Hand-over after the visit to a group of rehabilitation clinics. Their own equipment team will install and service the machines.

They want a robotic gait trainer for adults relearning to walk after a stroke or spinal injury. It takes a standing patient's feet through a walking movement. With it come a powered handrail, a touch screen in front of the patient, and a ceiling hoist with harness that lifts the patient from a wheelchair and carries part of the weight. Volume is 60 a year.

**Walking**
- Patients up to 120 kg, at times with the full weight on one foot.
- Up to 60 full strides a minute, in ten half-hour sessions a day.
- Foot travel of at least 360 mm, with a setting of 320 mm or less for short patients.

**Handrail**
- At least 350 mm of powered height adjustment, taking in 950 to 1,250 mm above the floor.
- Lifts 2 kN in all at 5.5 mm/s, and withstands a 400 N forward push at its front.

**Hoist**
- 200 kg, 1,900 mm of lift at 20 mm/s or faster, and 1.6 m of travel along the room.
- The ceiling is structural concrete, 2,516 mm above the finished floor.
- If the power fails, staff must still be able to bring the patient down.

**Room and supply**
- The floor unit stays within 2,100 x 1,000 mm and isn't bolted down. Two people can move it.
- Everything together weighs no more than 160 kg.
- 230 V single phase through a detachable IEC cord, up to 1,000 W, IP20, indoors.
- An emergency stop is in reach of each of the patient's hands, and one is in reach of the therapist.
- IEC 60601-1 and, for the hoist, ISO 10535 apply.

We have a general machine and fabrication shop, with regular suppliers for castings, mouldings, printed parts, sheet metal, extrusions, coating, sewing, electronics and drives.

# The design

**One motor for two feet**

The hard case is a 120 kg patient with all the weight on one foot: 120 × 9.81 = 1,177 N, moving, at 60 strides a minute.

A treadmill carries that weight easily, but it only moves the standing foot. The swinging leg still needs a therapist or a powered leg frame. Two footplates on separate linear drives would work. At 200 mm amplitude each must accelerate at (2π)² × 0.2 = 7.9 m/s², and software alone would keep the feet in opposite phase. I choose two cranks on one shaft, 180° apart. Steel then fixes the phase, and the motor turns one way at a steady speed.

Each crank pin leads the front of a long rod, and the rod's rear end rolls on a floor track. The footplate sits near the roller, its middle 845 mm behind the pin on a rod 1,070 mm long. The crank's 400 mm of height therefore shrinks to about 400 × (1 − 845/1,070) = 84 mm at the foot, while nearly all the length remains. The foot follows a flat ellipse.

The same ratio keeps the torque low. The pin takes 21 % of the weight, 248 N, and on a 200 mm crank that is 50 N m. With the weight over the front footplate support, at 745 mm, it rises to 72 N m. A 600 W servo motor with a worm reducer gives 29 N m at 150 rpm. A toothed belt, 24 to 56 teeth, brings that to about 65 N m at 64 rpm, with 80 N m at the peak. The motor pulls the belt with 80 / 0.0713 = 1,120 N at most, so I specify the high-power grade, good for 1,300 N. The motor's brake must hold the forefoot case alone. One of 1.5 N m would hold 1.5 × 20 × 56/24 = 70 N m at the crank, just under that case, and leave the rest to friction in the worm. I take one of 2 N m, good for 93 N m. In an emergency stop it can pull the belt with 93 / 0.0713 = 1,304 N, and worm friction adds to that. This is over the belt's limit, so a wider one has to be worked out, then tested in such stops.

The crankshaft is 25 mm C45 in two 6205 bearings. Bearings on two separate uprights would depend on folded sheet for their alignment. I put both in one turned aluminium hub, bolted between the uprights. Each crank has threaded holes at 140, 170 and 200 mm, so a stride change means moving the pin.

**Rods and tracks**

The rod is 60 x 30 x 2 mm steel tube. Its worst section is at the front footplate bolts. With the full weight there, the moment is 1,177 × 0.745 × 0.325 / 1.07 = 266 N m, about 110 MPa through the drilled wall. That is safe statically in S235. Ten sessions a day make 18,000 strides, though, and the edges of the holes see more than twice that stress, close to what S235 endures in the long run. A thicker wall has to be worked out here, and this section must then pass an endurance test. Sleeves inside the tube keep these bolts from crushing it.

A flat track would need separate side guides. I use two 25 mm stainless bars, 80 mm apart, and an acetal roller with hollow flanks that centres itself between them. A guard hooks under the bars so that a foot can't lift the rod off. The roller runs 412 mm on the longest stride, and 26 mm stays free between the guard and the track's end parts, enough for a finger.

The footplate is folded from 4 mm S355. A strut with a friction pivot at the ankle steadies the shin. No wire goes to the feet.

**A frame in two halves**

A folded nose beam carries the drive and the mains parts. Two folded side beams carry the columns, and the low ties that join them carry the tracks, which also stand on feet midway. Bent 30 mm tubes bolt the halves together and also serve as cable ducts. A post of 40 mm square tube, bolted to the front of the right side beam, carries a stop for the therapist. Both side beams have its holes, so that they stay one part.

The handrail stands on two lifting columns made of nested tubes, 50 x 60 and 40 x 50 mm. Each has a Tr14 x 3 screw, which locks itself, so no brake is needed. Lifting 1 kN takes about 1.5 N m at a friction of 0.15. A motor of just that torque would have nothing left for friction in the guides, so each gives 2.25 N m. At 110 rpm the rail rises 5.5 mm/s. The motor rides at the top, and its lead is a spiral cable round the nut tube. With the rail at its highest, a 400 N push puts 200 × 1.245 = 249 N m on each column's foot. That gives under 40 MPa in the tube and about 3 kN on each of the two most loaded M6 bolts.

**Holding a patient from the ceiling**

The hoist pulls 200 × 9.81 = 1,962 N on a polyester tape rated at 15 kN. Even at the spool flange's edge, 38 mm out, that needs 75 N m. The worm gear motor gives 78 N m through a 22 to 100 tooth pair. The gears are small: 1.5 kN on a module 1 tooth 10 mm wide means about 450 MPa at its root, so both are case-hardened. Batteries ride in the hoist, which removes a trailing mains cable and keeps it working in a power cut. A full pull on a cord lowers the patient without the control board. With no power at all, a hexagon key through the shell winds the patient down.

**Making sixty a year**

Sixty sets don't pay for injection moulds or castings. Most frame parts are laser-cut, folded or sawn, then welded and powder-coated. The drive housing is two vacuum-formed ABS halves with 3° of draft. Hoist covers, roller guards and end caps are sintered in PA12. Shafts are turned and ground, and the rod heads are milled. Motors, bearings, belt, supplies, buckles and tape are bought.

The two frame halves and the stop post are bolted together first, then the drive, with its belt fitted, drops on to the nose, and its housing and cranks follow. The rollers enter their tracks before the end plates close them, and the rods follow. The columns go on next, and the handrail lowers over them. For service, the rod's pin bolt is reached from outside through the rod head, and a jack screw sets the belt.

**Check against the brief**

Five changes aren't in the model below yet and hold up its release: the hoist's overspeed catch, its slack-tape switch, a wider base for the screen stand, a wider drive belt and a thicker rod wall. The open sums on the crank's torque and on the hoist's pull in each stride may add to them.

- 120 kg on one foot at 60 strides a minute: to be tested. At mid-foot the weight takes 50 N m of the rated 65, but over the forefoot it takes 72 N m, which only the peak rating covers, and the inertia of rods and legs comes on top. The peak of both together has to be worked out against the drive's 80 N m. Endurance over ten sessions a day is to be tested too.
- Foot travel: met, about 400 mm (at least 360), and about 280 mm on the shortest setting (at most 320).
- Handrail: travel met, 400 mm (at least 350), with the front rail's centre at 910 to 1,310 mm (950 to 1,250). The lift of 2 kN at 5.5 mm/s takes 1.5 N m of the 2.25 N m that each motor gives at 110 rpm. That leaves 0.75 N m for friction in the guides, which grows when the load sits away from the columns, so the lift is to be tested. The column tubes take the 400 N push; their seats on the side beams, and tipping with no patient aboard, are to be tested.
- Hoist: 200 kg met on torque. With spreader and harness, which I estimate at 5 kg, it takes 76 of the motor's 78 N m. The whole load path is to be proof-loaded. Lift is about 2,030 mm (at least 1,900), starting with the spreader on the floor, at 24 to 41 mm/s (at least 20), and travel is 1,806 mm (1,600): met. Carrying part of the weight isn't shown: with no spring or load cell, the swing of the pull in each stride has to be worked out.
- Ceiling height: met, with the fixing plates' tops at 2,516 mm.
- Lowering in a power cut: met with the cord, which runs on the hoist's batteries. With flat batteries the key has to turn against the motor's brake, at a socket about 2,330 mm up, so that is to be tested.
- Floor unit: met, about 1,904 x 881 mm over wheels, grips and stop boxes (2,100 x 1,000).
- Moving by two people: to be tested. The wheels clear the floor by 4.5 mm and touch down at about 5° of tilt, with the rear about 155 mm up. With axles 15 mm higher they would touch only at about 19°, which is a high lift at the rear.
- Mass: estimated at 129 kg (at most 160), to be weighed.
- Supply: the trainer's inlet suits 230 V and the IEC cord, but the screen's adaptor and the hoist's charger plug in separately. Whether two extra plugs will do is a question for the clinics. The two supplies can give 900 W, so with losses, screen and charger the full draw may pass 1,000 W and has to be worked out. IP20 is to be tested.
- Stops: met for the patient's hands, with one at each column. The therapist has two. The one on the right side beam, only 151 mm above the floor, serves a therapist who kneels at the patient's feet but is too low for one who stands. The other is on the post, with its button 1,000 mm up. The handrail comes down right over that beam farther back, and passes the post with more than 50 mm to spare. The reach to this stop is to be tested.
- IEC 60601-1 and ISO 10535: not met, as the screen stand tips too easily and the hoist lacks a catch and a slack-tape switch. The rest is to be tested.

Three weak spots stay open. The feet are 260 mm apart, wider than a natural walk, because the drive stands between them. The clinics must say whether their patients can train so; if not, the drive has to become narrower. The hoist relies on its worm and brake, with no catch on the spool and no slack-tape switch, and the trainer's stops don't act on it. It needs an overspeed catch on the spool and a switch that stops lowering when the tape goes slack. The catch's tripping speed, the load that it puts on spool and side plates, and the switch's place on the tape have still to be worked out. The hoist has its own stops on handset and cord, so each of the trainer's carries a label that says that it doesn't stop the hoist. The screen stand tips easily: I estimate that about 24 N on the screen is enough. Its base must grow wider on every side until the stand passes the tilt and push tests of IEC 60601-1. Weight alone won't do, as the test's push grows with it. The base's reach on each side and the stand's place beside the trainer have still to be worked out.

design.py (build123d, millimetres) builds the pieces and their assembly, and ends with product, the parts list, where each made piece names the folder of its shop programs. Its other words: bodies: what moves as one, the first standing still; joins: how the copies of a body hold; joints: a tree, each at 0 in the pose drawn; stops: copies that meet at the end of a range; loops: pins that close a linkage; couples: gears, screws, belts and cables; cables: drawn only; order: each copy with the way it comes from, and how far; show: about six seconds of the product at work; stands: false if it is held, hung or bolted down; mounted: what a wall, door or bench holds; beside: lies by the product; carries: the load of its use; yearly: how many are made in a year; spec: the ratings, loads, sizes and flows of such a product; drives: what moves each axis; tools: tool points with their payload; unit: two parts of one bought reducer or screw; tolerances: datums, sizes and fits that matter, by piece. Part 1 of 6:

FILE: design.py
"""Robotic gait trainer: a crank-driven floor unit with a lifting handrail, a screen pedestal and a ceiling hoist with harness."""

import functools
import math

from build123d import *


# x runs from the nose to the open rear, y to the patient's right; x = 0 lies under the crankshaft.
UP, DOWN, REAR, FRONT, RIGHT, LEFT = (0, 0, 1), (0, 0, -1), (1, 0, 0), (-1, 0, 0), (0, 1, 0), (0, -1, 0)
SIDES = (-1, 1)  # left, right
STANDING = (Align.CENTER, Align.CENTER, Align.MIN)
HANGING = (Align.CENTER, Align.CENTER, Align.MAX)
PITCH = {3: 0.5, 4: 0.7, 5: 0.8, 6: 1.0, 8: 1.25, 10: 1.5, 12: 1.75}  # ISO metric coarse
TAP_DRILL = {3: 2.5, 4: 3.3, 5: 4.2, 6: 5.0, 8: 6.8, 10: 8.5, 12: 10.2}
CLEAR = {3: 3.4, 4: 4.5, 5: 5.5, 6: 6.6, 8: 9.0, 10: 11.0}  # ISO 273, medium
SUNK_HEAD = 2.24  # ISO 10642: head over thread diameter
DRILL_POINT = 118
WELD_GAP, SPIGOT_PLAY = 0.05, 0.2  # each side
LEAD_IN = 0.5
PRESS, PLASTIC_PRESS = 0.02, 0.08  # interference on the diameter


def sin(degrees):
    return math.sin(math.radians(degrees))


def cos(degrees):
    return math.cos(math.radians(degrees))


def tan(degrees):
    return math.tan(math.radians(degrees))


def at(x, y, z, way=UP, across=None):
    """A place whose z axis points along way: out of the face, for a hole or a screw."""
    return Location(Plane((x, y, z), x_dir=across or (RIGHT if abs(way[0]) > 0.9 else REAR), z_dir=way))


def deeper(places, depth):
    return [p * Pos(0, 0, -depth) for p in places]


def behind(places, depth):
    """The same places on the far face of a wall, facing the other way."""
    return [p * Pos(0, 0, -depth) * Rot(180, 0, 0) for p in places]


def within(frames, places):
    return [f * p for f in frames for p in places]


def rounded_path(corners, shift=0.0, closed=False):
    """Lines and arcs through corners (x, y) or (x, y, radius), moved to their left by shift."""
    count, runs = len(corners), []
    spots = [Vector(c[0], c[1]) for c in corners]
    for k, spot in enumerate(spots):
        come = (spot - spots[k - 1]).normalized() if closed or k else None
        go = (spots[(k + 1) % count] - spot).normalized() if closed or k < count - 1 else come
        come = come or go
        turn = math.atan2(come.cross(go).Z, come.dot(go))
        left_in, left_out = Vector(-come.Y, come.X), Vector(-go.Y, go.X)
        half = (left_in + left_out).normalized()
        radius = corners[k][2] if len(corners[k]) > 2 else 0
        if radius:
            reach = radius * math.tan(abs(turn) / 2)
            sag = math.copysign(radius * (1 / math.cos(turn / 2) - 1), turn)
            runs.append((spot - come * reach + left_in * shift, spot + half * (sag + shift), spot + go * reach + left_out * shift))
        else:
            runs.append((spot + half * (shift / math.cos(turn / 2)),))
    edges = []
    for k, run in enumerate(runs):
        if len(run) == 3:
            edges.append(Edge.make_three_point_arc(*run))
        if (closed or k < count - 1) and (runs[(k + 1) % count][0] - run[-1]).length > 1e-6:
            edges.append(Edge.make_line(run[-1], runs[(k + 1) % count][0]))
    return edges


def upward(face):
    return face if face.normal_at().Z > 0 else -face


def outline(corners, shift=0.0):
    """The face inside a closed run of corners."""
    return upward(Face(Wire(rounded_path(corners, shift, closed=True))))


def strip(corners, thickness, shift=0.0):
    """The section of a bent strip: corners follow one of its faces, and the material lies to their left."""
    one, other = rounded_path(corners, shift), rounded_path(corners, shift + thickness)
    ends = [Edge.make_line(one[0] @ 0, other[0] @ 0), Edge.make_line(one[-1] @ 1, other[-1] @ 1)]
    return upward(Face(Wire.combine(one + other + ends)[0]))


def hull(circles):
    """The face inside a belt drawn anticlockwise round circles (x, y, radius); a negative radius is a hollow."""
    spans = []
    for (x0, y0, r0), (x1, y1, r1) in zip(circles, circles[1:] + circles[:1]):
        out = math.atan2(y1 - y0, x1 - x0) - math.acos((r0 - r1) / math.hypot(x1 - x0, y1 - y0))
        spans.append(out)
    edges = []
    for k, (x, y, r) in enumerate(circles):
        start, end = spans[k - 1], spans[k]
        sweep = (end - start) % math.tau if r > 0 else -((start - end) % math.tau)
        edges.append(Edge.make_three_point_arc(*[(x + r * math.cos(start + sweep * f), y + r * math.sin(start + sweep * f)) for f in (0, 0.5, 1)]))
    return upward(Face(Wire([e for a, b in zip(edges, edges[1:] + edges[:1]) for e in (a, Edge.make_line(a @ 1, b @ 0))])))


def along_x(face, x0, x1, mode=Mode.ADD):
    """Extrudes a section drawn in (y, z)."""
    extrude(Plane.YZ.offset(x0) * face, amount=x1 - x0, dir=REAR, mode=mode)


def along_y(face, y0, y1, mode=Mode.ADD):
    """Extrudes a section drawn in (x, z)."""
    extrude(Plane.XZ.offset(-y0) * face, amount=y1 - y0, dir=RIGHT, mode=mode)


def along_z(face, z0, z1, mode=Mode.ADD):
    extrude(Plane.XY.offset(z0) * face, amount=z1 - z0, dir=UP, mode=mode)


def oblong(a0, a1, b0, b1, radius=0):
    return outline([(a0, b0, radius), (a1, b0, radius), (a1, b1, radius), (a0, b1, radius)])


def centred(length, width, radius=0):
    return oblong(-length / 2, length / 2, -width / 2, width / 2, radius)


def box_section(length, width, wall, radius):
    return Face(centred(length, width, radius).outer_wire(), [centred(length - 2 * wall, width - 2 * wall, radius - wall).outer_wire()])


def block(x0, x1, y0, y1, z0, z1, mode=Mode.ADD):
    with Locations((x0, y0, z0)):
        Box(x1 - x0, y1 - y0, z1 - z0, align=Align.MIN, mode=mode)


def boss(places, d, height):
    with Locations(*places):
        Cylinder(d / 2, height, align=STANDING)


def drill(places, d, depth, point=False):
    """Holes into the faces at places; point leaves the drill's cone under a blind one."""
    with Locations(*places):
        Cylinder(d / 2, depth, align=HANGING, mode=Mode.SUBTRACT)
    if point:
        with Locations(*deeper(places, depth)):
            Cone(0, d / 2, d / 2 / tan(DRILL_POINT / 2), align=HANGING, mode=Mode.SUBTRACT)


def tap(places, m, depth):
    """Blind threads, drilled three pitches deeper."""
    drill(places, TAP_DRILL[m], depth + 3 * PITCH[m], point=True)
    drill(places, m, depth)


def countersink(places, m, depth):
    drill(places, CLEAR[m], depth)
    with Locations(*places):
        Cone(CLEAR[m] / 2, SUNK_HEAD * m / 2, (SUNK_HEAD * m - CLEAR[m]) / 2, align=HANGING, mode=Mode.SUBTRACT)


def lead_in(places, d):
    """Chamfers the mouths of bores."""
    with Locations(*places):
        Cone(d / 2, d / 2 + LEAD_IN, LEAD_IN, align=HANGING, mode=Mode.SUBTRACT)


def chamfered(profile):
    """The corners (radius, z) of a lathe profile; a third figure chamfers that corner."""
    spots, out = [Vector(p[0], p[1]) for p in profile], []
    for k, corner in enumerate(profile):
        if len(corner) > 2:
            out += [spots[k] + (spots[j % len(spots)] - spots[k]).normalized() * corner[2] for j in (k - 1, k + 1)]
        else:
            out.append(spots[k])
    return [(v.X, v.Y) for v in out]


def turn(profile, mode=Mode.ADD):
    """Revolves a lathe profile about z."""
    revolve(Plane.XZ * outline(chamfered(profile)), Axis.Z, mode=mode)


def bar_profile(d, length, bore=0):
    """A plain bar or sleeve with broken outer edges."""
    return [(bore / 2, 0), (d / 2, 0, LEAD_IN), (d / 2, length, LEAD_IN), (bore / 2, length)]


def bent_tube(corners, radius, d, wall=0):
    """Sweeps a tube or wire through corners (x, y, z) with one bend radius."""
    with BuildLine() as path:
        FilletPolyline(*corners, radius=radius)
    start = Plane(corners[0], z_dir=Vector(corners[1]) - Vector(corners[0]))
    section = Face(Wire.make_circle(d / 2, start), [Wire.make_circle(d / 2 - wall, start)] if wall else [])
    sweep(section, path.wire())


# ---------------------------------------------------------------- standard parts

CAP_HEAD = {3: (5.5, 3, 2.5), 4: (7, 4, 3), 5: (8.5, 5, 4), 6: (10, 6, 5), 8: (13, 8, 6)}  # ISO 4762: head diameter, height, key
BUTTON_HEAD = {3: (5.7, 1.65, 2), 4: (7.6, 2.2, 2.5), 5: (9.5, 2.75, 3), 6: (10.5, 3.3, 4), 8: (14, 4.4, 5), 10: (17.5, 5.5, 6)}  # ISO 7380
NUT = {8: (13, 6.8)}  # ISO 4032: across flats, height
LOCK_NUT = {4: (7, 3.2, 5), 5: (8, 4.7, 6.2), 6: (10, 5.2, 7), 8: (13, 6.8, 9.2), 10: (16, 8.4, 11.4)}  # across flats, hexagon, height
CLINCH_NUT = {4: (5.4, 7.9, 2), 6: (8.7, 11, 4)}  # shank, body, height
CLINCH_SHANK = 0.9
STANDOFF_D, STANDOFF_H, LOW_STANDOFF_H = 4.2, 12, 8  # self-clinching, M3; drawn without their flush heads
BEARINGS = {"608": (8, 22, 7), "6002": (15, 32, 9), "6200": (10, 30, 9), "6203": (17, 40, 12), "6205": (25, 52, 15), "6804": (20, 32, 7)}  # ISO 15
WASHER = {6: (6.4, 12, 1.6), 8: (8.4, 16, 1.6)}  # ISO 7089: bore, diameter, thickness
LARGE_WASHER = {4: (4.3, 12, 1), 5: (5.3, 15, 1.2), 6: (6.6, 22, 2), 8: (8.4, 24, 2)}  # ISO 7093; M6 is DIN 440
SHOULDER_D, SHOULDER_HEAD, SHOULDER_THREAD = 10, (16, 7), (8, 13)  # ISO 7379
WAVE_WASHER, WAVE_GAP = (8.4, 16, 0.5), 0.6  # DIN 137
BOARD_T = 1.6


def shank(m, length, start=0):
    turn([(0, -length), (m / 2, -length, 0.6 * PITCH[m]), (m / 2, start), (0, start)])


def hexagon(across_flats):
    return outline([(across_flats / 2 / cos(30) * cos(a), across_flats / 2 / cos(30) * sin(a)) for a in range(0, 360, 60)])


@functools.cache
def make_cap_screw(m, length):
    d, height, key = CAP_HEAD[m]
    with BuildPart() as screw:
        turn([(0, 0), (d / 2, 0), (d / 2, height, height / 10), (0, height)])
        shank(m, length)
        along_z(hexagon(key), height * 0.45, height, Mode.SUBTRACT)
    return screw.part


@functools.cache
def make_button_screw(m, length):
    d, height, key = BUTTON_HEAD[m]
    with BuildPart() as screw:
        with BuildSketch(Plane.XZ):
            with BuildLine():
                Polyline((0.2 * d, height), (0, height), (0, 0), (d / 2, 0), (d / 2, 0.15 * height))
                ThreePointArc((d / 2, 0.15 * height), (0.38 * d, 0.66 * height), (0.2 * d, height))
            make_face()
        revolve(axis=Axis.Z)
        shank(m, length)
        along_z(hexagon(key), height * 0.35, height, Mode.SUBTRACT)
    return screw.part


@functools.cache
def make_sunk_screw(m, length):
    head = (SUNK_HEAD - 1) * m / 2
    with BuildPart() as screw:
        turn([(0, -head), (m / 2, -head), (SUNK_HEAD * m / 2, 0), (0, 0)])
        shank(m, length, -head)
        along_z(hexagon(BUTTON_HEAD[m][2]), -0.7 * head, 0, Mode.SUBTRACT)
    return screw.part


@functools.cache
def make_set_screw(m, length):
    with BuildPart() as screw:
        shank(m, length)
        along_z(hexagon(m / 2), -0.4 * length, 0, Mode.SUBTRACT)
    return screw.part


@functools.cache
def make_shoulder_screw(length):
    """Its shoulder stands on z = 0."""
    d, top = SHOULDER_HEAD[0], length + SHOULDER_HEAD[1]
    with BuildPart() as screw:
        turn([(0, 0), (SHOULDER_D / 2, 0), (SHOULDER_D / 2, length), (d / 2, length), (d / 2, top, 1), (0, top)])
        shank(*SHOULDER_THREAD)
        along_z(hexagon(5), top - 4, top, Mode.SUBTRACT)
    return screw.part


TAPPING_D, TAPPING_HEAD, TAPPING_PILOT = 2.9, (5.5, 2.4), 2.2
WOOD_D, WOOD_L = 3, 12


@functools.cache
def make_tapping_screw(length):
    d, height = TAPPING_HEAD
    with BuildPart() as screw:
        turn([(0, -length), (0.3, -length), (TAPPING_D / 2, 0.8 * TAPPING_D - length), (TAPPING_D / 2, 0), (d / 2, 0), (d / 2, height, 0.9), (0, height)])
        with Locations((0, 0, height)):
            for angle in (0, 90):
                Box(d / 2, 0.6, height, rotation=(0, 0, angle), mode=Mode.SUBTRACT)
    return screw.part


@functools.cache
def make_sunk_tapping_screw():
    with BuildPart() as screw:
        turn([(0, -WOOD_L), (0.1, -WOOD_L), (WOOD_D / 2, 1.2 * WOOD_D - WOOD_L), (WOOD_D / 2, -WOOD_D / 2), (WOOD_D, 0), (0, 0)])
    return screw.part


def make_plain_nut(bore, flats, height):
    with BuildPart() as nut:
        along_z(hexagon(flats), 0, height)
        drill([at(0, 0, height)], bore, height)
    return nut.part


@functools.cache
def make_lock_nut(m):
    flats, thick, height = LOCK_NUT[m]
    with BuildPart() as nut:
        along_z(hexagon(flats), 0, thick)
        turn([(0, 0), (0.47 * flats, 0), (0.47 * flats, height, 0.6), (0, height)])
        drill([at(0, 0, height)], m, height)
    return nut.part


@functools.cache
def make_clinch_nut(m):
    neck, d, height = CLINCH_NUT[m]
    with BuildPart() as nut:
        turn([(m / 2, -CLINCH_SHANK), (neck / 2, -CLINCH_SHANK), (neck / 2, 0), (d / 2, 0), (d / 2, height), (m / 2, height)])
    return nut.part


@functools.cache
def make_ring(bore, d, height):
    """Washers, standoffs, pins and magnets."""
    with BuildPart() as ring:
        turn([(bore / 2, 0), (d / 2, 0), (d / 2, height), (bore / 2, height)])
    return ring.part


@functools.cache
def make_inner_ring(size):
    bore, d, width = BEARINGS[size]
    r = bore / 2 + 0.16 * (d - bore)
    with BuildPart() as ring:
        turn([(bore / 2, 0, 0.3), (r, 0), (r, width), (bore / 2, width, 0.3)])
    return ring.part


@functools.cache
def make_outer_ring(size):
    bore, d, width = BEARINGS[size]
    r = bore / 2 + 0.16 * (d - bore) + 0.25
    with BuildPart() as ring:
        turn([(r, 0), (d / 2, 0, 0.3), (d / 2, width, 0.3), (r, width)])
    return ring.part


CIRCLIPS = {30: (31.4, 1.2, 1.3, 3.0), 40: (42.5, 1.75, 1.85, 3.9)}  # DIN 472: groove diameter, thickness, groove width, ring width


@functools.cache
def make_circlip(bore):
    groove, thick, _, width = CIRCLIPS[bore]
    with BuildPart() as clip:
        turn([(groove / 2 - width, 0), (groove / 2, 0), (groove / 2, thick), (groove / 2 - width, thick)])
        block(-bore / 12, bore / 12, -groove, 0, 0, thick, Mode.SUBTRACT)
    return clip.part


def key_outline(width, length):
    """A DIN 6885 A key or its seat, seen along x."""
    return oblong(-width / 2, width / 2, 0, length, width / 2)


@functools.cache
def make_key(width, height, length):
    with BuildPart() as key:
        along_x(key_outline(width, length), 0, height)
    return key.part


@functools.cache
def make_grommet(hole, bore, wall):
    lip = 1.5
    with BuildPart() as grommet:
        turn([(bore / 2, lip), (hole / 2 + lip, lip, 1), (hole / 2 + lip, 0), (hole / 2, 0), (hole / 2, -wall), (hole / 2 + lip, -wall), (hole / 2 + lip, -wall - lip, 1), (bore / 2, -wall - lip)])
    return grommet.part


@functools.cache
def make_stud_foot(d, height, m, stud):
    """A rubber foot whose stud rises from z = 0."""
    with BuildPart() as foot:
        turn([(0, -height), (d / 2, -height, 1.5), (d / 2, 0, 1.5), (m / 2, 0), (m / 2, stud, 0.8), (0, stud)])
    return foot.part


def board_blank(length, width, holes):
    along_z(centred(length, width, 2), 0, BOARD_T)
    drill([at(x, y, BOARD_T) for x, y in holes], 3.2, BOARD_T)


# ---------------------------------------------------------------- base frame

CHANNEL_T, CHANNEL_R = 3, 6  # folded beams: sheet and outer bend radius
END_PLATE_T = 5
NOSE_X0, NOSE_X1, NOSE_W, NOSE_Z0, NOSE_TOP = -380, 330, 140, 26, 75
BEAM_X0, BEAM_X1, BEAM_W, BEAM_Z0, BEAM_TOP, BEAM_Y = 555, 1415, 100, 15, 65, 375
TAIL_RAKE, TAIL_RISE = 32, 14  # the flanges sweep up at the rear
NOSE_IN, BEAM_IN = NOSE_W / 2 - CHANNEL_T, BEAM_W / 2 - CHANNEL_T
BEAM_FRAMES = [Pos(0, s * BEAM_Y, 0) for s in SIDES]

FOOT_D, FOOT_H, FOOT_M, FOOT_STUD = 36, 13, 10, 12
BOSS_D, BOSS_Z0 = 30, 14

CROSS_X, CROSS_W, CROSS_H, CROSS_Z, CROSS_WALL, CROSS_R = -348, 50, 40, 52, 2, 4
CROSS_TIP, CROSS_MITRE, CROSS_CAP_T, CROSS_FOOT_Y = 232, 45, 2, 198
CROSS_FRAMES = [at(CROSS_X, s * NOSE_W / 2, CROSS_Z, UP, (0, s, 0)) for s in SIDES]
CROSS_L = CROSS_TIP - NOSE_W / 2 - CROSS_H / 2 * tan(CROSS_MITRE)
WHEEL_D, WHEEL_W, WHEEL_HUB, WHEEL_BORE, WHEEL_X, WHEEL_Z = 75, 23, 24, 10.2, -416, 42
LUG_Y, LUG_T, LUG_R, WHEEL_BOLT_L = 170, 6, 17, 25
WHEEL_PLACES = [at(WHEEL_X, s * (LUG_Y + LUG_T), WHEEL_Z, (0, s, 0)) for s in SIDES]

ARM_D, ARM_WALL, ARM_R, ARM_Z, ARM_X, ARM_KNEE_Y = 30, 2, 60, 44, 178, 178
FLANGE_L, FLANGE_H, FLANGE_T, FLANGE_PITCH, ARM_WAY = 88, 34, 6, 66, 20
ARM_PATH = [(ARM_X, NOSE_W / 2 + FLANGE_T, 0), (ARM_X, ARM_KNEE_Y, 0), (ARM_X + BEAM_Y - ARM_KNEE_Y, BEAM_Y, 0), (BEAM_X0 - FLANGE_T, BEAM_Y, 0)]
ARM_FOOT_RUN, ARM_FOOT_X = 52, 464
ARM_SADDLES = [at(x, s * y, BOSS_Z0, UP, way) for s in SIDES for x, y, way in (
    (ARM_X + ARM_FOOT_RUN * cos(45), ARM_KNEE_Y + ARM_FOOT_RUN * sin(45), (1, s, 0)), (ARM_FOOT_X, BEAM_Y, REAR))]
NOSE_FLANGES = [at(ARM_X, s * NOSE_W / 2, ARM_Z, (0, s, 0)) for s in SIDES]
BEAM_FLANGE = at(BEAM_X0, 0, ARM_Z, FRONT)
BEAM_FLANGES = within(BEAM_FRAMES, [BEAM_FLANGE])
FLANGE_HOLES = [Pos(s * FLANGE_PITCH / 2, 0, 0) for s in SIDES]
ARM_BOLTS = deeper(within(NOSE_FLANGES + BEAM_FLANGES, FLANGE_HOLES), -FLANGE_T)
ARM_NUTS = behind(within(NOSE_FLANGES, FLANGE_HOLES), CHANNEL_T) + behind(within(BEAM_FLANGES, FLANGE_HOLES), END_PLATE_T)

TIE_W, TIE_H, TIE_WALL, TIE_R, TIE_Z0, TIE_XS = 50, 20, 2, 4, 17, (808, 1218)
TIE_L, TIE_TOP, TIE_WAY, TIE_WAY_X = 2 * BEAM_Y - BEAM_W, TIE_Z0 + TIE_H, 12, TIE_XS[1] - 14
TIE_INSERT_W = 40  # carries the front tie on through a side beam, ahead of its column
PAN_T, PAN_W = 3, 630
TRACK_Y, BAR_GAUGE, BAR_D, BAR_X0, BAR_X1 = 130, 80, 25, 770, 1343  # a finger's room is left at each end of the roller's run
BAR_Z = TIE_TOP + BAR_D / 2
BAR_YS = [s * TRACK_Y + k * BAR_GAUGE / 2 for s in SIDES for k in SIDES]
BAR_BOLTS = [at(x, y, TIE_Z0 - PAN_T, DOWN) for x in TIE_XS for y in BAR_YS]
TIE_SLEEVE_D, TIE_SLEEVES = 16, behind(BAR_BOLTS, PAN_T + TIE_WALL)  # keep the bolts from squashing the ties
TRACK_END_T, TRACK_END_H, TRACK_STOP_H, TRACK_LIP = 3, 24, 26, 24
TRACK_SCREWS = [at(x, y, BAR_Z, way) for x, way in ((BAR_X0 - TRACK_END_T, FRONT), (BAR_X1 + TRACK_END_T, REAR)) for y in BAR_YS]
POST_D, POST_X, POST_FOOT = 30, sum(TIE_XS) / 2, (30, TIE_Z0 - PAN_T, 8, 20)
POSTS = [at(POST_X, y, TIE_Z0) for y in BAR_YS]

SIDE_SCREW_Z = 24
BRIDGE_XS, BRIDGE_W, BRIDGE_H = (770, 1362), 25, 18  # carries a foot inside a beam
BRIDGE_SCREWS = [at(x, s * BEAM_W / 2, SIDE_SCREW_Z, (0, s, 0)) for x in BRIDGE_XS for s in SIDES]
COLUMN_X = 903
SHOE_X0, SHOE_X1, SHOE_T, SHOE_SCREW_XS = 840, 945, 5, (858, 887)  # doubles the beam under a column
SHOE_SCREWS = [at(x, s * BEAM_W / 2, SIDE_SCREW_Z, (0, s, 0)) for x in SHOE_SCREW_XS for s in SIDES]
COLUMN_BOLT_XY, COLUMN_LEAD_Y, COLUMN_LEAD_WAY, COLUMN_SCREW_WAY = (14, 18), 19, 13, 16  # the leads' ways pass their plugs, 10 across at most
COLUMN_BOLT_SPOTS = [(a * COLUMN_BOLT_XY[0], b * COLUMN_BOLT_XY[1]) for a in SIDES for b in SIDES]
COLUMN_BOLTS = [at(COLUMN_X + x, y, BEAM_TOP - CHANNEL_T - SHOE_T, DOWN) for x, y in COLUMN_BOLT_SPOTS]
FEET = ([at(CROSS_X, s * CROSS_FOOT_Y, FOOT_H) for s in SIDES] + [Pos(0, 0, FOOT_H - BOSS_Z0) * p for p in ARM_SADDLES]
        + [at(x, s * BEAM_Y, FOOT_H) for s in SIDES for x in BRIDGE_XS])

BOX_X0, BOX_X1, BOX_TOP, BOX_T, BOX_R, BOX_SCREW_XS = 1000, 1320, 112, 1.5, 3, (1035, 1285)
BOX_HALF = BEAM_W / 2 + BOX_T + 0.2
BOX_SCREWS = [at(x, s * BOX_HALF, SIDE_SCREW_Z, (0, s, 0)) for x in BOX_SCREW_XS for s in SIDES]
BEAM_WAY_X, BEAM_WAY = 1085, (30, 24)  # cable hole and its grommet's bore
STOP_HOLE, STOP_NECK = 22.3, 22  # IEC 60947-5-1 panel hole
COLUMN_BOARD_L, COLUMN_BOARD_W, COLUMN_BOARD_X = 130, 80, 1195
BOARD_MARGIN, PLUG_H, PLUG_IN = 5, 4, 5


def corner_holes(length, width):
    return [(a * (length / 2 - BOARD_MARGIN), b * (width / 2 - BOARD_MARGIN)) for a in SIDES for b in SIDES]


COLUMN_BOARD_HOLES = corner_holes(COLUMN_BOARD_L, COLUMN_BOARD_W)
COLUMN_BOARD_PLACE = Pos(COLUMN_BOARD_X, -BEAM_Y, BEAM_TOP - CHANNEL_T + STANDOFF_H)
COLUMN_PLUGS = {"bus": (-56, 0), "left motor": (-42, -22), "right motor": (-42, 22), "left limit": (-56, -21), "right limit": (-56, 21)}
COLUMN_BOARD_POSTS = [at(COLUMN_BOARD_X + x, y, BEAM_TOP - CHANNEL_T) for x, y in COLUMN_BOARD_HOLES]

CAP_PROUD, CAP_DEPTH, CAP_WALL, CAP_SCREW_IN, CAP_SCREW_Y = 5, 20, 3, 12, 30


def cap_screws(x_end, top):
    return [at(x_end - CAP_SCREW_IN, s * CAP_SCREW_Y, top) for s in SIDES]


# Mains and supplies inside the nose
INLET_Z, INLET_CUT, INLET_PLATE, INLET_PITCH, INLET_DEPTH = 50, (78, 28), (108, 34, 3), 96, 30
INLET_PLACE = at(NOSE_X0, 0, INLET_Z, FRONT)
INLET_SCREWS = [INLET_PLACE * Pos(s * INLET_PITCH / 2, 0, INLET_PLATE[2]) for s in SIDES]
FILTER_X, FILTER_Y, FILTER_PITCH, FILTER_SIZE = -285, 26, 50, (62, 62, 28)
FILTER_SCREWS = [at(FILTER_X + a * FILTER_PITCH / 2, FILTER_Y + b * FILTER_PITCH / 2, NOSE_TOP) for a in SIDES for b in SIDES]
RIB_XS, RIB_LEG, RIB_T, RIB_Z0, RIB_SCREW_Y = (-329, 42, 268), 20, 4, 28, 45  # the front rib leaves 21 behind the inlet for its push-on terminals
TRAY_X0, TRAY_X1, TRAY_W, TRAY_T = -372, 300, 132, 1.5
TRAY_SCREWS = [at(x + RIB_LEG / 2 + 1, s * RIB_SCREW_Y, RIB_Z0 - TRAY_T, DOWN) for x in RIB_XS for s in SIDES]
SUPPLY_48 = ((240, 90, 36), (150, 50), 4, -88)  # size, screw pattern, thread, x
SUPPLY_24 = ((159, 97, 30), (117, 77), 3, 165)
SUPPLY_STEP, SUPPLY_TAPPED = 17, 5


def supply_holes(supply):
    return [(a * supply[1][0] / 2, b * supply[1][1] / 2) for a in SIDES for b in SIDES]


def supply_screws(supply):
    return [at(supply[3] + x, y, RIB_Z0 - TRAY_T, DOWN) for x, y in supply_holes(supply)]


VENT_XS, VENT_YS, VENT = range(-262, -220, 9), (-42, 0, 42), (4, 30)
REAR_VENT_XS = range(250, 266, 9)
RIB_HOLES = [at(RIB_T, y, 13, REAR) for y in (-55, -35)]  # bare spots for two earth studs: the supply's core alone, and the lead to the tray
TOOTHED_WASHER = (4.3, 8, 0.5)  # DIN 6798 A, pressed flat
FRAME_EARTHS, TRAY_EARTH = within([Pos(RIB_XS[0], 0, RIB_Z0)], RIB_HOLES), at(-272, -34, RIB_Z0 - TRAY_T, DOWN)
NOSE_WAY, NOSE_WAY_SIZE = at(-228, 0, NOSE_TOP), (30, 24)
FAR_FOOT_BOLTS = [at(x, 45, NOSE_TOP) for x in (-180, -60, 75, 180)]
NEAR_FOOT_BOLTS = [at(x, -29, NOSE_TOP) for x in (104, 132)]


def channel(x0, x1, width, z0, top):
    """A folded beam, open below, whose flanges sweep up at the rear."""
    half = width / 2
    along_x(strip([(half, z0), (half, top, CHANNEL_R), (-half, top, CHANNEL_R), (-half, z0)], CHANNEL_T), x0, x1)
    along_y(outline([(x0, z0), (x1 - TAIL_RAKE, z0, 30), (x1, z0 + TAIL_RISE, 14), (x1, top), (x0, top)]), -half, half, Mode.INTERSECT)
    drill(cap_screws(x1, top), CLEAR[3], CHANNEL_T)


def end_plate(half, z0, top):
    """Closes the front of a beam; x = 0 is its outer face."""
    half, top, r = half - WELD_GAP, top - CHANNEL_T - WELD_GAP, CHANNEL_R - CHANNEL_T
    along_x(outline([(-half, z0), (half, z0), (half, top, r), (-half, top, r)]), 0, END_PLATE_T)


def make_nose_beam():
    with BuildPart() as beam:
        channel(NOSE_X0, NOSE_X1, NOSE_W, NOSE_Z0, NOSE_TOP)
        drill(within(NOSE_FLANGES, FLANGE_HOLES), CLEAR[8], CHANNEL_T)
        drill(NOSE_FLANGES, ARM_WAY, CHANNEL_T)
        drill(FILTER_SCREWS, CLEAR[5], CHANNEL_T)
        drill(FAR_FOOT_BOLTS + NEAR_FOOT_BOLTS, CLINCH_NUT[6][0], CHANNEL_T)
        drill([NOSE_WAY], NOSE_WAY_SIZE[0], CHANNEL_T)
    return beam.part


def make_nose_plate():
    with BuildPart() as plate:
        end_plate(NOSE_IN, NOSE_Z0, NOSE_TOP)
        along_x(Pos(0, INLET_Z) * centred(*INLET_CUT, 2), 0, END_PLATE_T, Mode.SUBTRACT)
        drill([at(0, s * INLET_PITCH / 2, INLET_Z, FRONT) for s in SIDES], 5, END_PLATE_T)  # M5
    return plate.part


def make_nose_rib():
    with BuildPart() as rib:
        along_y(outline([(0, 0), (RIB_LEG, 0), (RIB_LEG, RIB_T), (RIB_T, RIB_T), (RIB_T, RIB_LEG), (0, RIB_LEG)]), WELD_GAP - NOSE_IN, NOSE_IN - WELD_GAP)
        drill([at(RIB_LEG / 2 + 1, s * RIB_SCREW_Y, 0, DOWN) for s in SIDES], 4, RIB_T)  # M4
        drill(RIB_HOLES, CLEAR[4], RIB_T)
    return rib.part


def make_electronics_tray():
    with BuildPart() as tray:
        along_z(oblong(TRAY_X0, TRAY_X1, -TRAY_W / 2, TRAY_W / 2, 3), RIB_Z0 - TRAY_T, RIB_Z0)
        drill(TRAY_SCREWS + supply_screws(SUPPLY_48) + [TRAY_EARTH], CLEAR[4], TRAY_T)
        drill(supply_screws(SUPPLY_24), CLEAR[3], TRAY_T)
        with BuildSketch(Plane.XY.offset(RIB_Z0)):
            with Locations(*[(x, y) for x in (*VENT_XS, *REAR_VENT_XS) for y in VENT_YS]):
                SlotOverall(VENT[1], VENT[0], rotation=90)
        extrude(amount=-TRAY_T, mode=Mode.SUBTRACT)
    return tray.part


def end_cap(half, z0, top):
    """A plug for the rear of a beam, which ends at x = 0."""
    half, inside, z0, r = half - 0.4, top - CHANNEL_T, z0 + TAIL_RISE, CHANNEL_R - CHANNEL_T + 0.5
    along_x(outline([(-half, z0, r), (half, z0, r), (half, top, r), (-half, top, r)]), 0, CAP_PROUD)
    along_x(outline([(-half, z0, r), (half, z0, r), (half, inside, r), (-half, inside, r)]), -CAP_DEPTH, 0)
    along_x(oblong(CAP_WALL - half, half - CAP_WALL, z0 + CAP_WALL, inside - CAP_WALL, 2), -CAP_DEPTH, CAP_PROUD - CAP_WALL, Mode.SUBTRACT)
    boss(behind(cap_screws(0, inside), 0), 9, 10)
    drill(cap_screws(0, inside), TAPPING_PILOT, 10)


def make_nose_cap():
    with BuildPart() as cap:
        end_cap(NOSE_IN, NOSE_Z0, NOSE_TOP)
    return cap.part


def make_beam_cap():
    with BuildPart() as cap:
        end_cap(BEAM_IN, BEAM_Z0, BEAM_TOP)
    return cap.part


def make_cross_bar():
    reach = CROSS_H * tan(CROSS_MITRE)
    with BuildPart() as bar:
        along_x(box_section(CROSS_W, CROSS_H, CROSS_WALL, CROSS_R), 0, CROSS_L + reach)
        along_y(outline([(0, -CROSS_H), (CROSS_L + reach, -CROSS_H), (CROSS_L - reach, CROSS_H), (0, CROSS_H)]), -CROSS_W, CROSS_W, Mode.INTERSECT)
    return bar.part


def make_cross_cap():
    with BuildPart() as cap:
        along_z(centred(CROSS_H / cos(CROSS_MITRE) - CROSS_WALL, CROSS_W - CROSS_WALL, CROSS_R), 0, CROSS_CAP_T)
    return cap.part


def make_wheel_lug():
    root, rise = CROSS_X - CROSS_W / 2 - WHEEL_X, CROSS_H / 2 - CROSS_R
    z = CROSS_Z - WHEEL_Z
    with BuildPart() as lug:
        with BuildSketch(Plane.XZ):
            Circle(LUG_R)
            Polygon((0, -LUG_R), (root, z - rise), (root, z + rise), (0, LUG_R), align=None)
            Circle(CLEAR[8] / 2, mode=Mode.SUBTRACT)
        extrude(amount=LUG_T / 2, both=True)
    return lug.part


FOOT_BOSS_PROFILE = bar_profile(BOSS_D, CROSS_Z - CROSS_H / 2 - BOSS_Z0, FOOT_M)
SADDLE_H = 24
ARM_SADDLE_PROFILE = [(FOOT_M / 2, 0), (BOSS_D / 2 - 2, 0, LEAD_IN), (BOSS_D / 2 - 2, SADDLE_H), (FOOT_M / 2, SADDLE_H)]


def make_foot_boss():
    with BuildPart() as part:
        turn(FOOT_BOSS_PROFILE)
    return part.part


def make_arm_saddle():
    with BuildPart() as saddle:
        turn(ARM_SADDLE_PROFILE)
        drill([at(BOSS_D, 0, ARM_Z - BOSS_Z0, REAR)], ARM_D, 2 * BOSS_D)
    return saddle.part


def make_frame_arm():
    with BuildPart() as arm:
        bent_tube(ARM_PATH, ARM_R, ARM_D, ARM_WALL)
    return arm.part


def make_arm_flange():
    with BuildPart() as flange:
        along_z(centred(FLANGE_L, FLANGE_H, 10), 0, FLANGE_T)
        drill(deeper(FLANGE_HOLES, -FLANGE_T), CLEAR[8], FLANGE_T)
        drill([at(0, 0, FLANGE_T)], ARM_WAY, FLANGE_T)
    return flange.part


def column_seat(top, depth):
    """The holes under a column: bolts, the nut tube's screw and the leads."""
    drill([at(COLUMN_X + x, y, top) for x, y in COLUMN_BOLT_SPOTS], CLEAR[6], depth)
    drill([at(COLUMN_X, 0, top)], COLUMN_SCREW_WAY, depth)
    drill([at(COLUMN_X, s * COLUMN_LEAD_Y, top) for s in SIDES], COLUMN_LEAD_WAY, depth)


def make_side_beam():
    with BuildPart() as beam:
        channel(BEAM_X0, BEAM_X1, BEAM_W, BEAM_Z0, BEAM_TOP)
        drill(BRIDGE_SCREWS, CLEAR[6], CHANNEL_T)
        drill(SHOE_SCREWS, CLEAR[5], CHANNEL_T)
        drill(deeper(BOX_SCREWS, BOX_HALF - BEAM_W / 2), CLINCH_NUT[4][0], CHANNEL_T)
        drill([at(TIE_WAY_X, s * BEAM_W / 2, TIE_Z0 + TIE_H / 2, (0, s, 0)) for s in SIDES], TIE_WAY, CHANNEL_T)
        column_seat(BEAM_TOP, CHANNEL_T)
        drill([at(BEAM_WAY_X, 0, BEAM_TOP)], BEAM_WAY[0], CHANNEL_T)
        drill([at(STOP_POST_X + x, y, BEAM_TOP) for x, y in STOP_FOOT_SPOTS], CLEAR[6], CHANNEL_T)
        drill([at(STOP_POST_X, STOP_POST_Y - BEAM_Y, BEAM_TOP)], TIE_WAY, CHANNEL_T)
        drill(deeper(COLUMN_BOARD_POSTS, -CHANNEL_T), STANDOFF_D, CHANNEL_T)
    return beam.part


def make_beam_plate():
    with BuildPart() as plate:
        end_plate(BEAM_IN, BEAM_Z0, BEAM_TOP)
        drill([at(0, s * FLANGE_PITCH / 2, ARM_Z, FRONT) for s in SIDES], CLEAR[8], END_PLATE_T)
        drill([at(0, 0, ARM_Z, FRONT)], ARM_WAY, END_PLATE_T)
    return plate.part


def make_cross_tie():
    with BuildPart() as tie:
        along_y(box_section(TIE_W, TIE_H, TIE_WALL, TIE_R), -TIE_L / 2, TIE_L / 2)
        drill([at(0, y, TIE_H / 2) for y in BAR_YS], CLEAR[8], TIE_H)
        drill([at(0, y, TIE_H / 2) for y in BAR_YS], TIE_SLEEVE_D + 0.5, TIE_WALL)
    return tie.part


def make_tie_insert():
    with BuildPart() as insert:
        along_y(box_section(TIE_INSERT_W, TIE_H, TIE_WALL, TIE_R), WELD_GAP - BEAM_IN, BEAM_IN - WELD_GAP)
    return insert.part


TIE_SLEEVE_PROFILE = bar_profile(TIE_SLEEVE_D, TIE_H - TIE_WALL, CLEAR[8])


def make_tie_sleeve():
    with BuildPart() as sleeve:
        turn(TIE_SLEEVE_PROFILE)
    return sleeve.part


def make_foot_bridge():
    half = BEAM_IN - 0.1
    with BuildPart() as bridge:
        along_y(centred(BRIDGE_W, BRIDGE_H), -half, half)
        tap([at(0, s * half, 0, (0, s, 0)) for s in SIDES], 6, 12)
        drill([at(0, 0, BRIDGE_H / 2)], FOOT_M, BRIDGE_H)  # M10
    return bridge.part


def make_column_shoe():
    half, top = BEAM_IN - 0.1, BEAM_TOP - CHANNEL_T
    with BuildPart() as shoe:
        along_x(strip([(half, BEAM_Z0), (half, top, 2 * SHOE_T), (-half, top, 2 * SHOE_T), (-half, BEAM_Z0)], SHOE_T), SHOE_X0, SHOE_X1)
        column_seat(top, SHOE_T)
        drill(deeper(SHOE_SCREWS, BEAM_W / 2 - half), 5, SHOE_T)  # M5
    return shoe.part


def make_floor_pan():
    with BuildPart() as pan:
        along_z(oblong(TIE_XS[0] - TIE_W / 3, TIE_XS[1] + TIE_W / 3, -PAN_W / 2, PAN_W / 2, 6), TIE_Z0 - PAN_T, TIE_Z0)
        drill(BAR_BOLTS + behind(POSTS, PAN_T), CLEAR[8], PAN_T)
    return pan.part


def make_track_bar():
    with BuildPart() as bar:
        boss([at(BAR_X0, 0, 0, REAR)], BAR_D, BAR_X1 - BAR_X0)
        tap([at(BAR_X0, 0, 0, FRONT), at(BAR_X1, 0, 0, REAR)], 8, 15)
        tap([at(x, 0, -BAR_D / 2, DOWN) for x in TIE_XS], 8, 15)
    return bar.part


def make_track_end():
    with BuildPart() as plate:
        along_x(centred(BAR_GAUGE + TRACK_END_H, TRACK_END_H, TRACK_END_H / 2), -TRACK_END_T, 0)
        drill([at(0, s * BAR_GAUGE / 2, 0, REAR) for s in SIDES], CLEAR[8], TRACK_END_T)
    return plate.part


def make_track_stop():
    half, low, bend = (BAR_GAUGE + TRACK_END_H) / 2, -TRACK_END_H / 2, 2 * TRACK_END_T
    with BuildPart() as stop:
        along_y(strip([(TRACK_END_T, low), (TRACK_END_T, TRACK_STOP_H, bend), (TRACK_END_T - TRACK_LIP, TRACK_STOP_H)], TRACK_END_T), -half, half)
        along_x(outline([(-half, low, 10), (half, low, 10), (half, TRACK_STOP_H), (-half, TRACK_STOP_H)]), -TRACK_LIP, TRACK_END_T, Mode.INTERSECT)
        drill([at(TRACK_END_T, s * BAR_GAUGE / 2, 0, REAR) for s in SIDES], CLEAR[8], TRACK_END_T)
    return stop.part


TRACK_POST_PROFILE = bar_profile(POST_D, TIE_H, 8)


def make_track_post():
    with BuildPart() as post:
        turn(TRACK_POST_PROFILE)
    return post.part


def side_box(side):
    """The folded hood over a side beam; its inner skirt steps over the rear tie."""
    half, end, relief = BOX_HALF, BOX_HALF - BOX_R - BOX_T, BOX_R + 1
    along_x(strip([(half, BEAM_Z0), (half, BOX_TOP, BOX_R), (-half, BOX_TOP, BOX_R), (-half, BEAM_Z0)], BOX_T), BOX_X0, BOX_X1)
    for x0 in (BOX_X0, BOX_X1 - relief):
        block(x0, x0 + relief, BOX_R - half, half - BOX_R, BOX_TOP - BOX_T, BOX_TOP, Mode.SUBTRACT)
    low = BEAM_TOP + 0.5
    along_y(strip([(BOX_X1, low), (BOX_X1, BOX_TOP, BOX_R), (BOX_X0, BOX_TOP, BOX_R), (BOX_X0, low)], BOX_T), -end, end)
    for x0 in (BOX_X0, BOX_X1 - BOX_T):
        block(x0, x0 + BOX_T, -BEAM_W / 2, BEAM_W / 2, low, BOX_TOP - relief - 1)
    skirt = sorted((-side * BEAM_W / 2, -side * half))
    along_y(Pos(TIE_XS[1], TIE_Z0) * centred(TIE_W + 12, 2 * TIE_H + 12, 4), *skirt, Mode.SUBTRACT)
    drill(BOX_SCREWS, CLEAR[4], BOX_T)


def make_control_box():
    with BuildPart() as hood:
        side_box(-1)
    return hood.part


def make_stop_box():
    with BuildPart() as hood:
        side_box(1)
        drill([at(BEAM_WAY_X, 0, BOX_TOP)], STOP_HOLE, BOX_T)
    return hood.part


def make_column_board():
    with BuildPart() as board:
        board_blank(COLUMN_BOARD_L, COLUMN_BOARD_W, COLUMN_BOARD_HOLES)
    return board.part


def make_transport_wheel():
    r, side = WHEEL_D / 2, (WHEEL_HUB - WHEEL_W) / 2
    with BuildPart() as wheel:
        revolve(Plane.XZ * outline([(WHEEL_BORE / 2, 0), (10, 0), (11, 6), (r - 13, 6), (r - 11, side), (r, side, 7), (r, WHEEL_HUB - side, 7), (r - 11, WHEEL_HUB - side),
                                    (r - 13, WHEEL_HUB - 6), (11, WHEEL_HUB - 6), (10, WHEEL_HUB), (WHEEL_BORE / 2, WHEEL_HUB)]), Axis.Z)
    return wheel.part


INLET_SOCKET, INLET_SWITCH = (-22, 24, 16), (24, 13, 19)  # IEC 60320 C14 mouth and rocker: x, width, height


def make_power_inlet():
    length, height, thick = INLET_PLATE
    with BuildPart() as inlet:
        along_z(centred(length, height, 6), 0, thick)
        along_z(centred(INLET_CUT[0] - 0.6, INLET_CUT[1] - 0.6, 2), -INLET_DEPTH, 0)
        along_z(Pos(INLET_SOCKET[0], 0) * centred(*INLET_SOCKET[1:], 3), -14, thick, Mode.SUBTRACT)
        for dx, dy in ((-7, -2), (0, 2), (7, -2)):
            along_z(Pos(INLET_SOCKET[0] + dx, dy) * centred(2, 4), -14, -1)  # pins
        along_z(Pos(3, 0) * centred(12, 24, 1), thick, thick + 1)  # fuse drawer
        along_z(Pos(INLET_SWITCH[0], 0) * centred(*INLET_SWITCH[1:], 1), thick, thick + 3)
        drill([at(s * INLET_PITCH / 2, 0, thick) for s in SIDES], CLEAR[5], thick)
    return inlet.part


def make_mains_filter():
    length, width, height = FILTER_SIZE
    with BuildPart() as case:
        along_z(centred(length, width, 4), -height, 0)
        drill([at(a * FILTER_PITCH / 2, b * FILTER_PITCH / 2, 0) for a in SIDES for b in SIDES], 5, 9)  # M5
        for s in SIDES:
            along_z(Pos(s * (length / 2 + 3), 0) * centred(6, 30), -height + 10, -height + 20)  # terminals
    return case.part


def make_supply(supply):
    length, width, height = supply[0]
    with BuildPart() as case:
        along_z(centred(length, width), 0, height)
        block(-length / 2, SUPPLY_STEP - length / 2, -width / 2, width / 2, 6, height, Mode.SUBTRACT)
        block(-length / 2, SUPPLY_STEP - 2 - length / 2, -width / 3, width / 3, 6, 20)  # screw terminals
        with Locations((SUPPLY_STEP / 2, 0, height)), GridLocations(length / 9, width / 3.5, 7, 3):
            Box(5, width / 4.5, 2, mode=Mode.SUBTRACT)  # vents
        drill([at(x, y, 0, DOWN) for x, y in supply_holes(supply)], supply[2], SUPPLY_TAPPED)
    return case.part


STOP_COLLAR, STOP_HEAD, STOP_RISE, STOP_DEPTH, STOP_TRAVEL = (29.5, 11), (40, 19), 39, 34, 5


def make_stop_body():
    with BuildPart() as body:
        turn([(0, -STOP_DEPTH), (STOP_NECK / 2 - 1, -STOP_DEPTH), (STOP_NECK / 2 - 1, -13), (STOP_NECK / 2, -13), (STOP_NECK / 2, 0), (STOP_COLLAR[0] / 2, 0),
              (STOP_COLLAR[0] / 2, STOP_COLLAR[1], 1), (8.1, STOP_COLLAR[1]), (8.1, 0), (0, 0)])
    return body.part


def make_stop_head():
    low = STOP_RISE - STOP_HEAD[1]
    with BuildPart() as head:
        revolve(Plane.XZ * outline([(0, STOP_TRAVEL), (8, STOP_TRAVEL), (8, low), (STOP_HEAD[0] / 2, low + 4), (STOP_HEAD[0] / 2, STOP_RISE, 9), (0, STOP_RISE)]), Axis.Z)
    return head.part


# ---------------------------------------------------------------- crank drive

SHAFT_Z, CRANK_ANGLE = 334, -19
CRANK_RADII = (140, 170, 200)  # three strides; the pins sit in the longest
CRANK_W, CRANK_T, CRANK_Y = 30, 12, 76
CRANK_SQUARE, CRANK_PILOT = 16, 16.5
SHAFT_AXIS = Pos(0, 0, SHAFT_Z) * Rot(0, CRANK_ANGLE, 0)
CRANK_FRAMES = [SHAFT_AXIS, SHAFT_AXIS * Rot(180, 0, 0)]  # z toward the pin, -y outward
SHAFT_FRAME = SHAFT_AXIS * at(0, 0, 0, RIGHT, UP)  # z along y, x toward the left pin

WALL_T, WALL_R = 5, 11
HUB_D, HUB_Y0, HUB_Y1, HUB_BORE, HUB_PCD, HUB_WINDOW, HUB_FLOAT = 80, -52, 18, 46, 66, 47, 1
SHAFT_D, SHAFT_BEARING_D, SHAFT_BEARING_W = BEARINGS["6205"]
SHAFT_COLLAR, SHAFT_END = 30, CRANK_Y + CRANK_T - 0.5
SHAFT_BEARING_YS = (HUB_Y0, HUB_Y1 - SHAFT_BEARING_W)
SLEEVE_D, SLEEVE_BORE = 32, 25.1
BELT_PITCH, BELT_TEETH, BELT_W, BELT_Y = 8, 90, 20, 41  # HTD 720-8M-20
BELT_BACK, BELT_LAND, BELT_TOOTH = 1.55, 0.69, ((2.6, 0), (1.6, 2.6), (0.7, 3.1))  # from the pitch line; half a tooth
BIG_TEETH, SMALL_TEETH, PULLEY_W, PULLEY_FLANGE = 56, 24, 22, 1.5
BIG_R, SMALL_R = (n * BELT_PITCH / math.tau for n in (BIG_TEETH, SMALL_TEETH))
PULLEY_Y0, PULLEY_Y1 = BELT_Y - PULLEY_W / 2, BELT_Y + PULLEY_W / 2
SHAFT_KEY, SHAFT_KEY_SEAT = (8, 7, 20), 4  # DIN 6885
MOTOR_KEY, MOTOR_KEY_SEAT, MOTOR_SHAFT_D = (6, 6, 20), 3.5, 18


def belt_centres():
    centres = BELT_PITCH * BELT_TEETH / 4
    for _ in range(20):
        lean = math.asin((BIG_R - SMALL_R) / centres)
        centres = (BELT_PITCH * BELT_TEETH - BIG_R * (math.pi + 2 * lean) - SMALL_R * (math.pi - 2 * lean)) / 2 / math.cos(lean)
    return centres


BELT_CENTRES = belt_centres()
BELT_LEAN = math.asin((BIG_R - SMALL_R) / BELT_CENTRES)
MOTOR_X = 15
MOTOR_Z = SHAFT_Z - math.sqrt(BELT_CENTRES ** 2 - MOTOR_X ** 2)
BELT_WAY = (MOTOR_X, 0, MOTOR_Z - SHAFT_Z)
BELT_FRAME = at(0, BELT_Y, SHAFT_Z, RIGHT, BELT_WAY)
MOTOR_FRAME = at(MOTOR_X, 0, MOTOR_Z, RIGHT, BELT_WAY)
GEARBOX_HALF, GEARBOX_UP, GEARBOX_DOWN, GEARBOX_PCD, WORM_RISE = 50, 72, 50, 75, 40  # size 040 worm reducer
MOTOR_SQUARE, MOTOR_L, MOTOR_SLOT = 60, 180, 6  # 1.9 N m at 3000 rpm through a 20:1 worm and the belt: 65 N m at 64 rpm
GEARBOX_SPOTS = [(GEARBOX_PCD / 2 * cos(a), GEARBOX_PCD / 2 * sin(a)) for a in range(45, 360, 90)]
WALL_Y1 = HUB_Y1 + WALL_T
MOTOR_BOLTS = [at(MOTOR_X + x, WALL_Y1, MOTOR_Z + z, RIGHT) for x, z in GEARBOX_SPOTS]
HUB_SPOTS = [(HUB_PCD / 2 * cos(a), HUB_PCD / 2 * sin(a)) for a in range(45, 360, 90)]
FAR_HUB_BOLTS = [at(x, WALL_Y1, SHAFT_Z + z, RIGHT) for x, z in HUB_SPOTS]
NEAR_HUB_BOLTS = [at(x, HUB_Y0 - WALL_T, SHAFT_Z + z, LEFT) for x, z in HUB_SPOTS]
TENSIONER_L, TENSIONER_W, TENSIONER_H, TENSIONER_PITCH, TENSIONER_REACH = 50, 25, 16, 32, 15
TENSIONER_Z, JACK_L = MOTOR_Z + GEARBOX_UP + 18, 30
TENSIONER_BOLTS = [at(MOTOR_X + s * TENSIONER_PITCH / 2, WALL_Y1, TENSIONER_Z, RIGHT) for s in SIDES]

JACK_SCREW = at(MOTOR_X, HUB_Y1 - TENSIONER_REACH, MOTOR_Z + GEARBOX_UP + JACK_L)
SERVO_X, SERVO_Z, SERVO_SIZE, SERVO_PITCH = 162, 130, (118, 76, 33), (100, 58)
SERVO_FRAME = at(SERVO_X, HUB_Y1, SERVO_Z, LEFT)
SERVO_SPOTS = [(a * SERVO_PITCH[0] / 2, b * SERVO_PITCH[1] / 2) for a in SIDES for b in SIDES]
SERVO_SCREWS = behind([SERVO_FRAME * Pos(x, y, 0) for x, y in SERVO_SPOTS], WALL_T)
CONTROL_BOARD_L, CONTROL_BOARD_W, CONTROL_BOARD_X, CONTROL_BOARD_Z = 140, 90, -120, 170
CONTROL_BOARD_HOLES = corner_holes(CONTROL_BOARD_L, CONTROL_BOARD_W)
CONTROL_BOARD_SEAT = at(CONTROL_BOARD_X, HUB_Y1, CONTROL_BOARD_Z, RIGHT, FRONT)
CONTROL_PLUGS = {"24 V in": (70, -12), "columns": (70, 5), "stop": (70, 24), "servo": (-18, -45), "brake": (-38, -45), "index": (-30, 45)}
CONTROL_BOARD_POSTS = [CONTROL_BOARD_SEAT * Pos(x, y, 0) for x, y in CONTROL_BOARD_HOLES]
INDEX_R, INDEX_L, INDEX_GAP = 57, 40, 0.8
INDEX_SENSOR = at(-INDEX_R, PULLEY_Y0 - INDEX_GAP, SHAFT_Z, RIGHT)
WALL_WINDOWS = [(-100, 110, 70, 18), (-90, 238, 30, 18)]  # cable ways: x, z, length, height

HOUSING_HALF, HOUSING_Z0, HOUSING_SHOULDER, HOUSING_SLOPE, HOUSING_APEX_R, HOUSING_SHOULDER_R = 254, NOSE_TOP + 0.5, 172, 51.5, 88, 45
HOUSING_Y, HOUSING_SEAM, HOUSING_T, HOUSING_EDGE, HOUSING_DRAFT = 68, 0.75, 3, 22, 3
HOUSING_PEAK = HOUSING_SHOULDER + HOUSING_HALF * tan(HOUSING_SLOPE)
PANEL = [(-166, 146, 9), (-8, 190, 40), (14, 214, 30), (58, 208, 40), (114, 230, 12), (70, 286, 12), (0, 232, 80), (-68, 288, 9)]  # the sunk wing on each face
PANEL_DEPTH = 3
PILLAR_SPOTS = [(-156, 103), (86, 122), (-88, 299), (88, 299)]
DIMPLE_D, DIMPLE_DEPTH, SHAFT_WAY = 12, 4, 38
PILLAR_D, PILLAR_STUD = 12, 14
PILLAR_Y = HOUSING_Y - DIMPLE_DEPTH - HOUSING_T
HOUSING_SCREWS = [at(x, s * (PILLAR_Y + HOUSING_T), z, (0, s, 0)) for s in SIDES for x, z in PILLAR_SPOTS]


def housing_form(inset, z0):
    """The left half housing, solid, drawn inset from its outside; it lies in (x, z) and rises along +Z from the middle plane."""
    side = [(HOUSING_HALF, z0 - 40), (HOUSING_HALF, HOUSING_SHOULDER, HOUSING_SHOULDER_R), (0, HOUSING_PEAK, HOUSING_APEX_R),
            (-HOUSING_HALF, HOUSING_SHOULDER, HOUSING_SHOULDER_R), (-HOUSING_HALF, z0 - 40)]
    face, mitre = HOUSING_Y - inset, inset * tan(22.5)
    with BuildPart() as form:
        along_z(outline(side, inset), 0, face)
        draft(form.faces().filter_by(lambda f: abs(f.normal_at().Z) < 0.1), Plane.XY, HOUSING_DRAFT)
        fillet([e for e in form.faces().sort_by(Axis.Z)[-1].edges() if e.center().Y > z0 - 30], HOUSING_EDGE - inset)
        extrude(Plane.XY.offset(face - PANEL_DEPTH) * outline(PANEL, PANEL_DEPTH - mitre), amount=PANEL_DEPTH + 1, taper=-45, mode=Mode.SUBTRACT)
        with Locations(*[(x, z, face - DIMPLE_DEPTH) for x, z in PILLAR_SPOTS]):
            Cone(DIMPLE_D / 2 + mitre, DIMPLE_D / 2 + mitre + DIMPLE_DEPTH + 1, DIMPLE_DEPTH + 1, align=STANDING, mode=Mode.SUBTRACT)
    return form.part


@functools.cache
def make_left_housing():
    with BuildPart() as shell:
        add(housing_form(0, HOUSING_Z0))
        add(housing_form(HOUSING_T, HOUSING_Z0), mode=Mode.SUBTRACT)
        block(-HOUSING_PEAK, HOUSING_PEAK, HOUSING_Z0, HOUSING_PEAK, HOUSING_SEAM, HOUSING_PEAK, Mode.INTERSECT)
        drill([at(x, z, HOUSING_Y) for x, z in PILLAR_SPOTS], CLEAR[5] + 0.5, 2 * DIMPLE_DEPTH + HOUSING_T)
        drill([at(0, SHAFT_Z, HOUSING_Y)], SHAFT_WAY, HOUSING_T)
    return shell.part


def make_right_housing():
    with BuildPart() as shell:
        add(mirror(make_left_housing(), Plane.XY, mode=Mode.PRIVATE))
    return shell.part


FAR_WALL = [(-205, NOSE_TOP), (224, NOSE_TOP), (224, 180, 20), (0, 468, 62), (-205, 205, 20)]
FAR_FOOT_Y, NEAR_FOOT_Y, LEG_X1 = 59, -18, 144


def make_drive_wall():
    with BuildPart() as wall:
        along_x(strip([(HUB_Y1, HOUSING_PEAK), (HUB_Y1, NOSE_TOP, WALL_R), (FAR_FOOT_Y, NOSE_TOP)], WALL_T), FAR_WALL[0][0], FAR_WALL[1][0])
        along_y(outline(FAR_WALL), HUB_Y1, FAR_FOOT_Y, Mode.INTERSECT)
        drill(deeper(FAR_FOOT_BOLTS, -WALL_T), CLEAR[6], WALL_T)
        drill(FAR_HUB_BOLTS + TENSIONER_BOLTS, CLEAR[6], WALL_T)
        drill([at(0, WALL_Y1, SHAFT_Z, RIGHT)], HUB_WINDOW, WALL_T)
        for x, z, d in [(MOTOR_X + x, MOTOR_Z + z, CLEAR[6]) for x, z in GEARBOX_SPOTS] + [(MOTOR_X, MOTOR_Z, 28)]:
            along_y(Pos(x, z) * centred(d, d + MOTOR_SLOT, d / 2), HUB_Y1, WALL_Y1, Mode.SUBTRACT)  # slots to tension the belt
        drill([at(x, WALL_Y1, z, RIGHT) for x, z in PILLAR_SPOTS], CLEAR[5], WALL_T)
        drill(SERVO_SCREWS, CLEAR[4], WALL_T)
        drill(deeper(CONTROL_BOARD_POSTS, -WALL_T), STANDOFF_D, WALL_T)
        drill([at(-INDEX_R, WALL_Y1, SHAFT_Z, RIGHT)], 8, WALL_T)  # M8
        for x, z, length, height in WALL_WINDOWS:
            along_y(Pos(x, z) * centred(length, height, height / 2), HUB_Y1, WALL_Y1, Mode.SUBTRACT)
    return wall.part
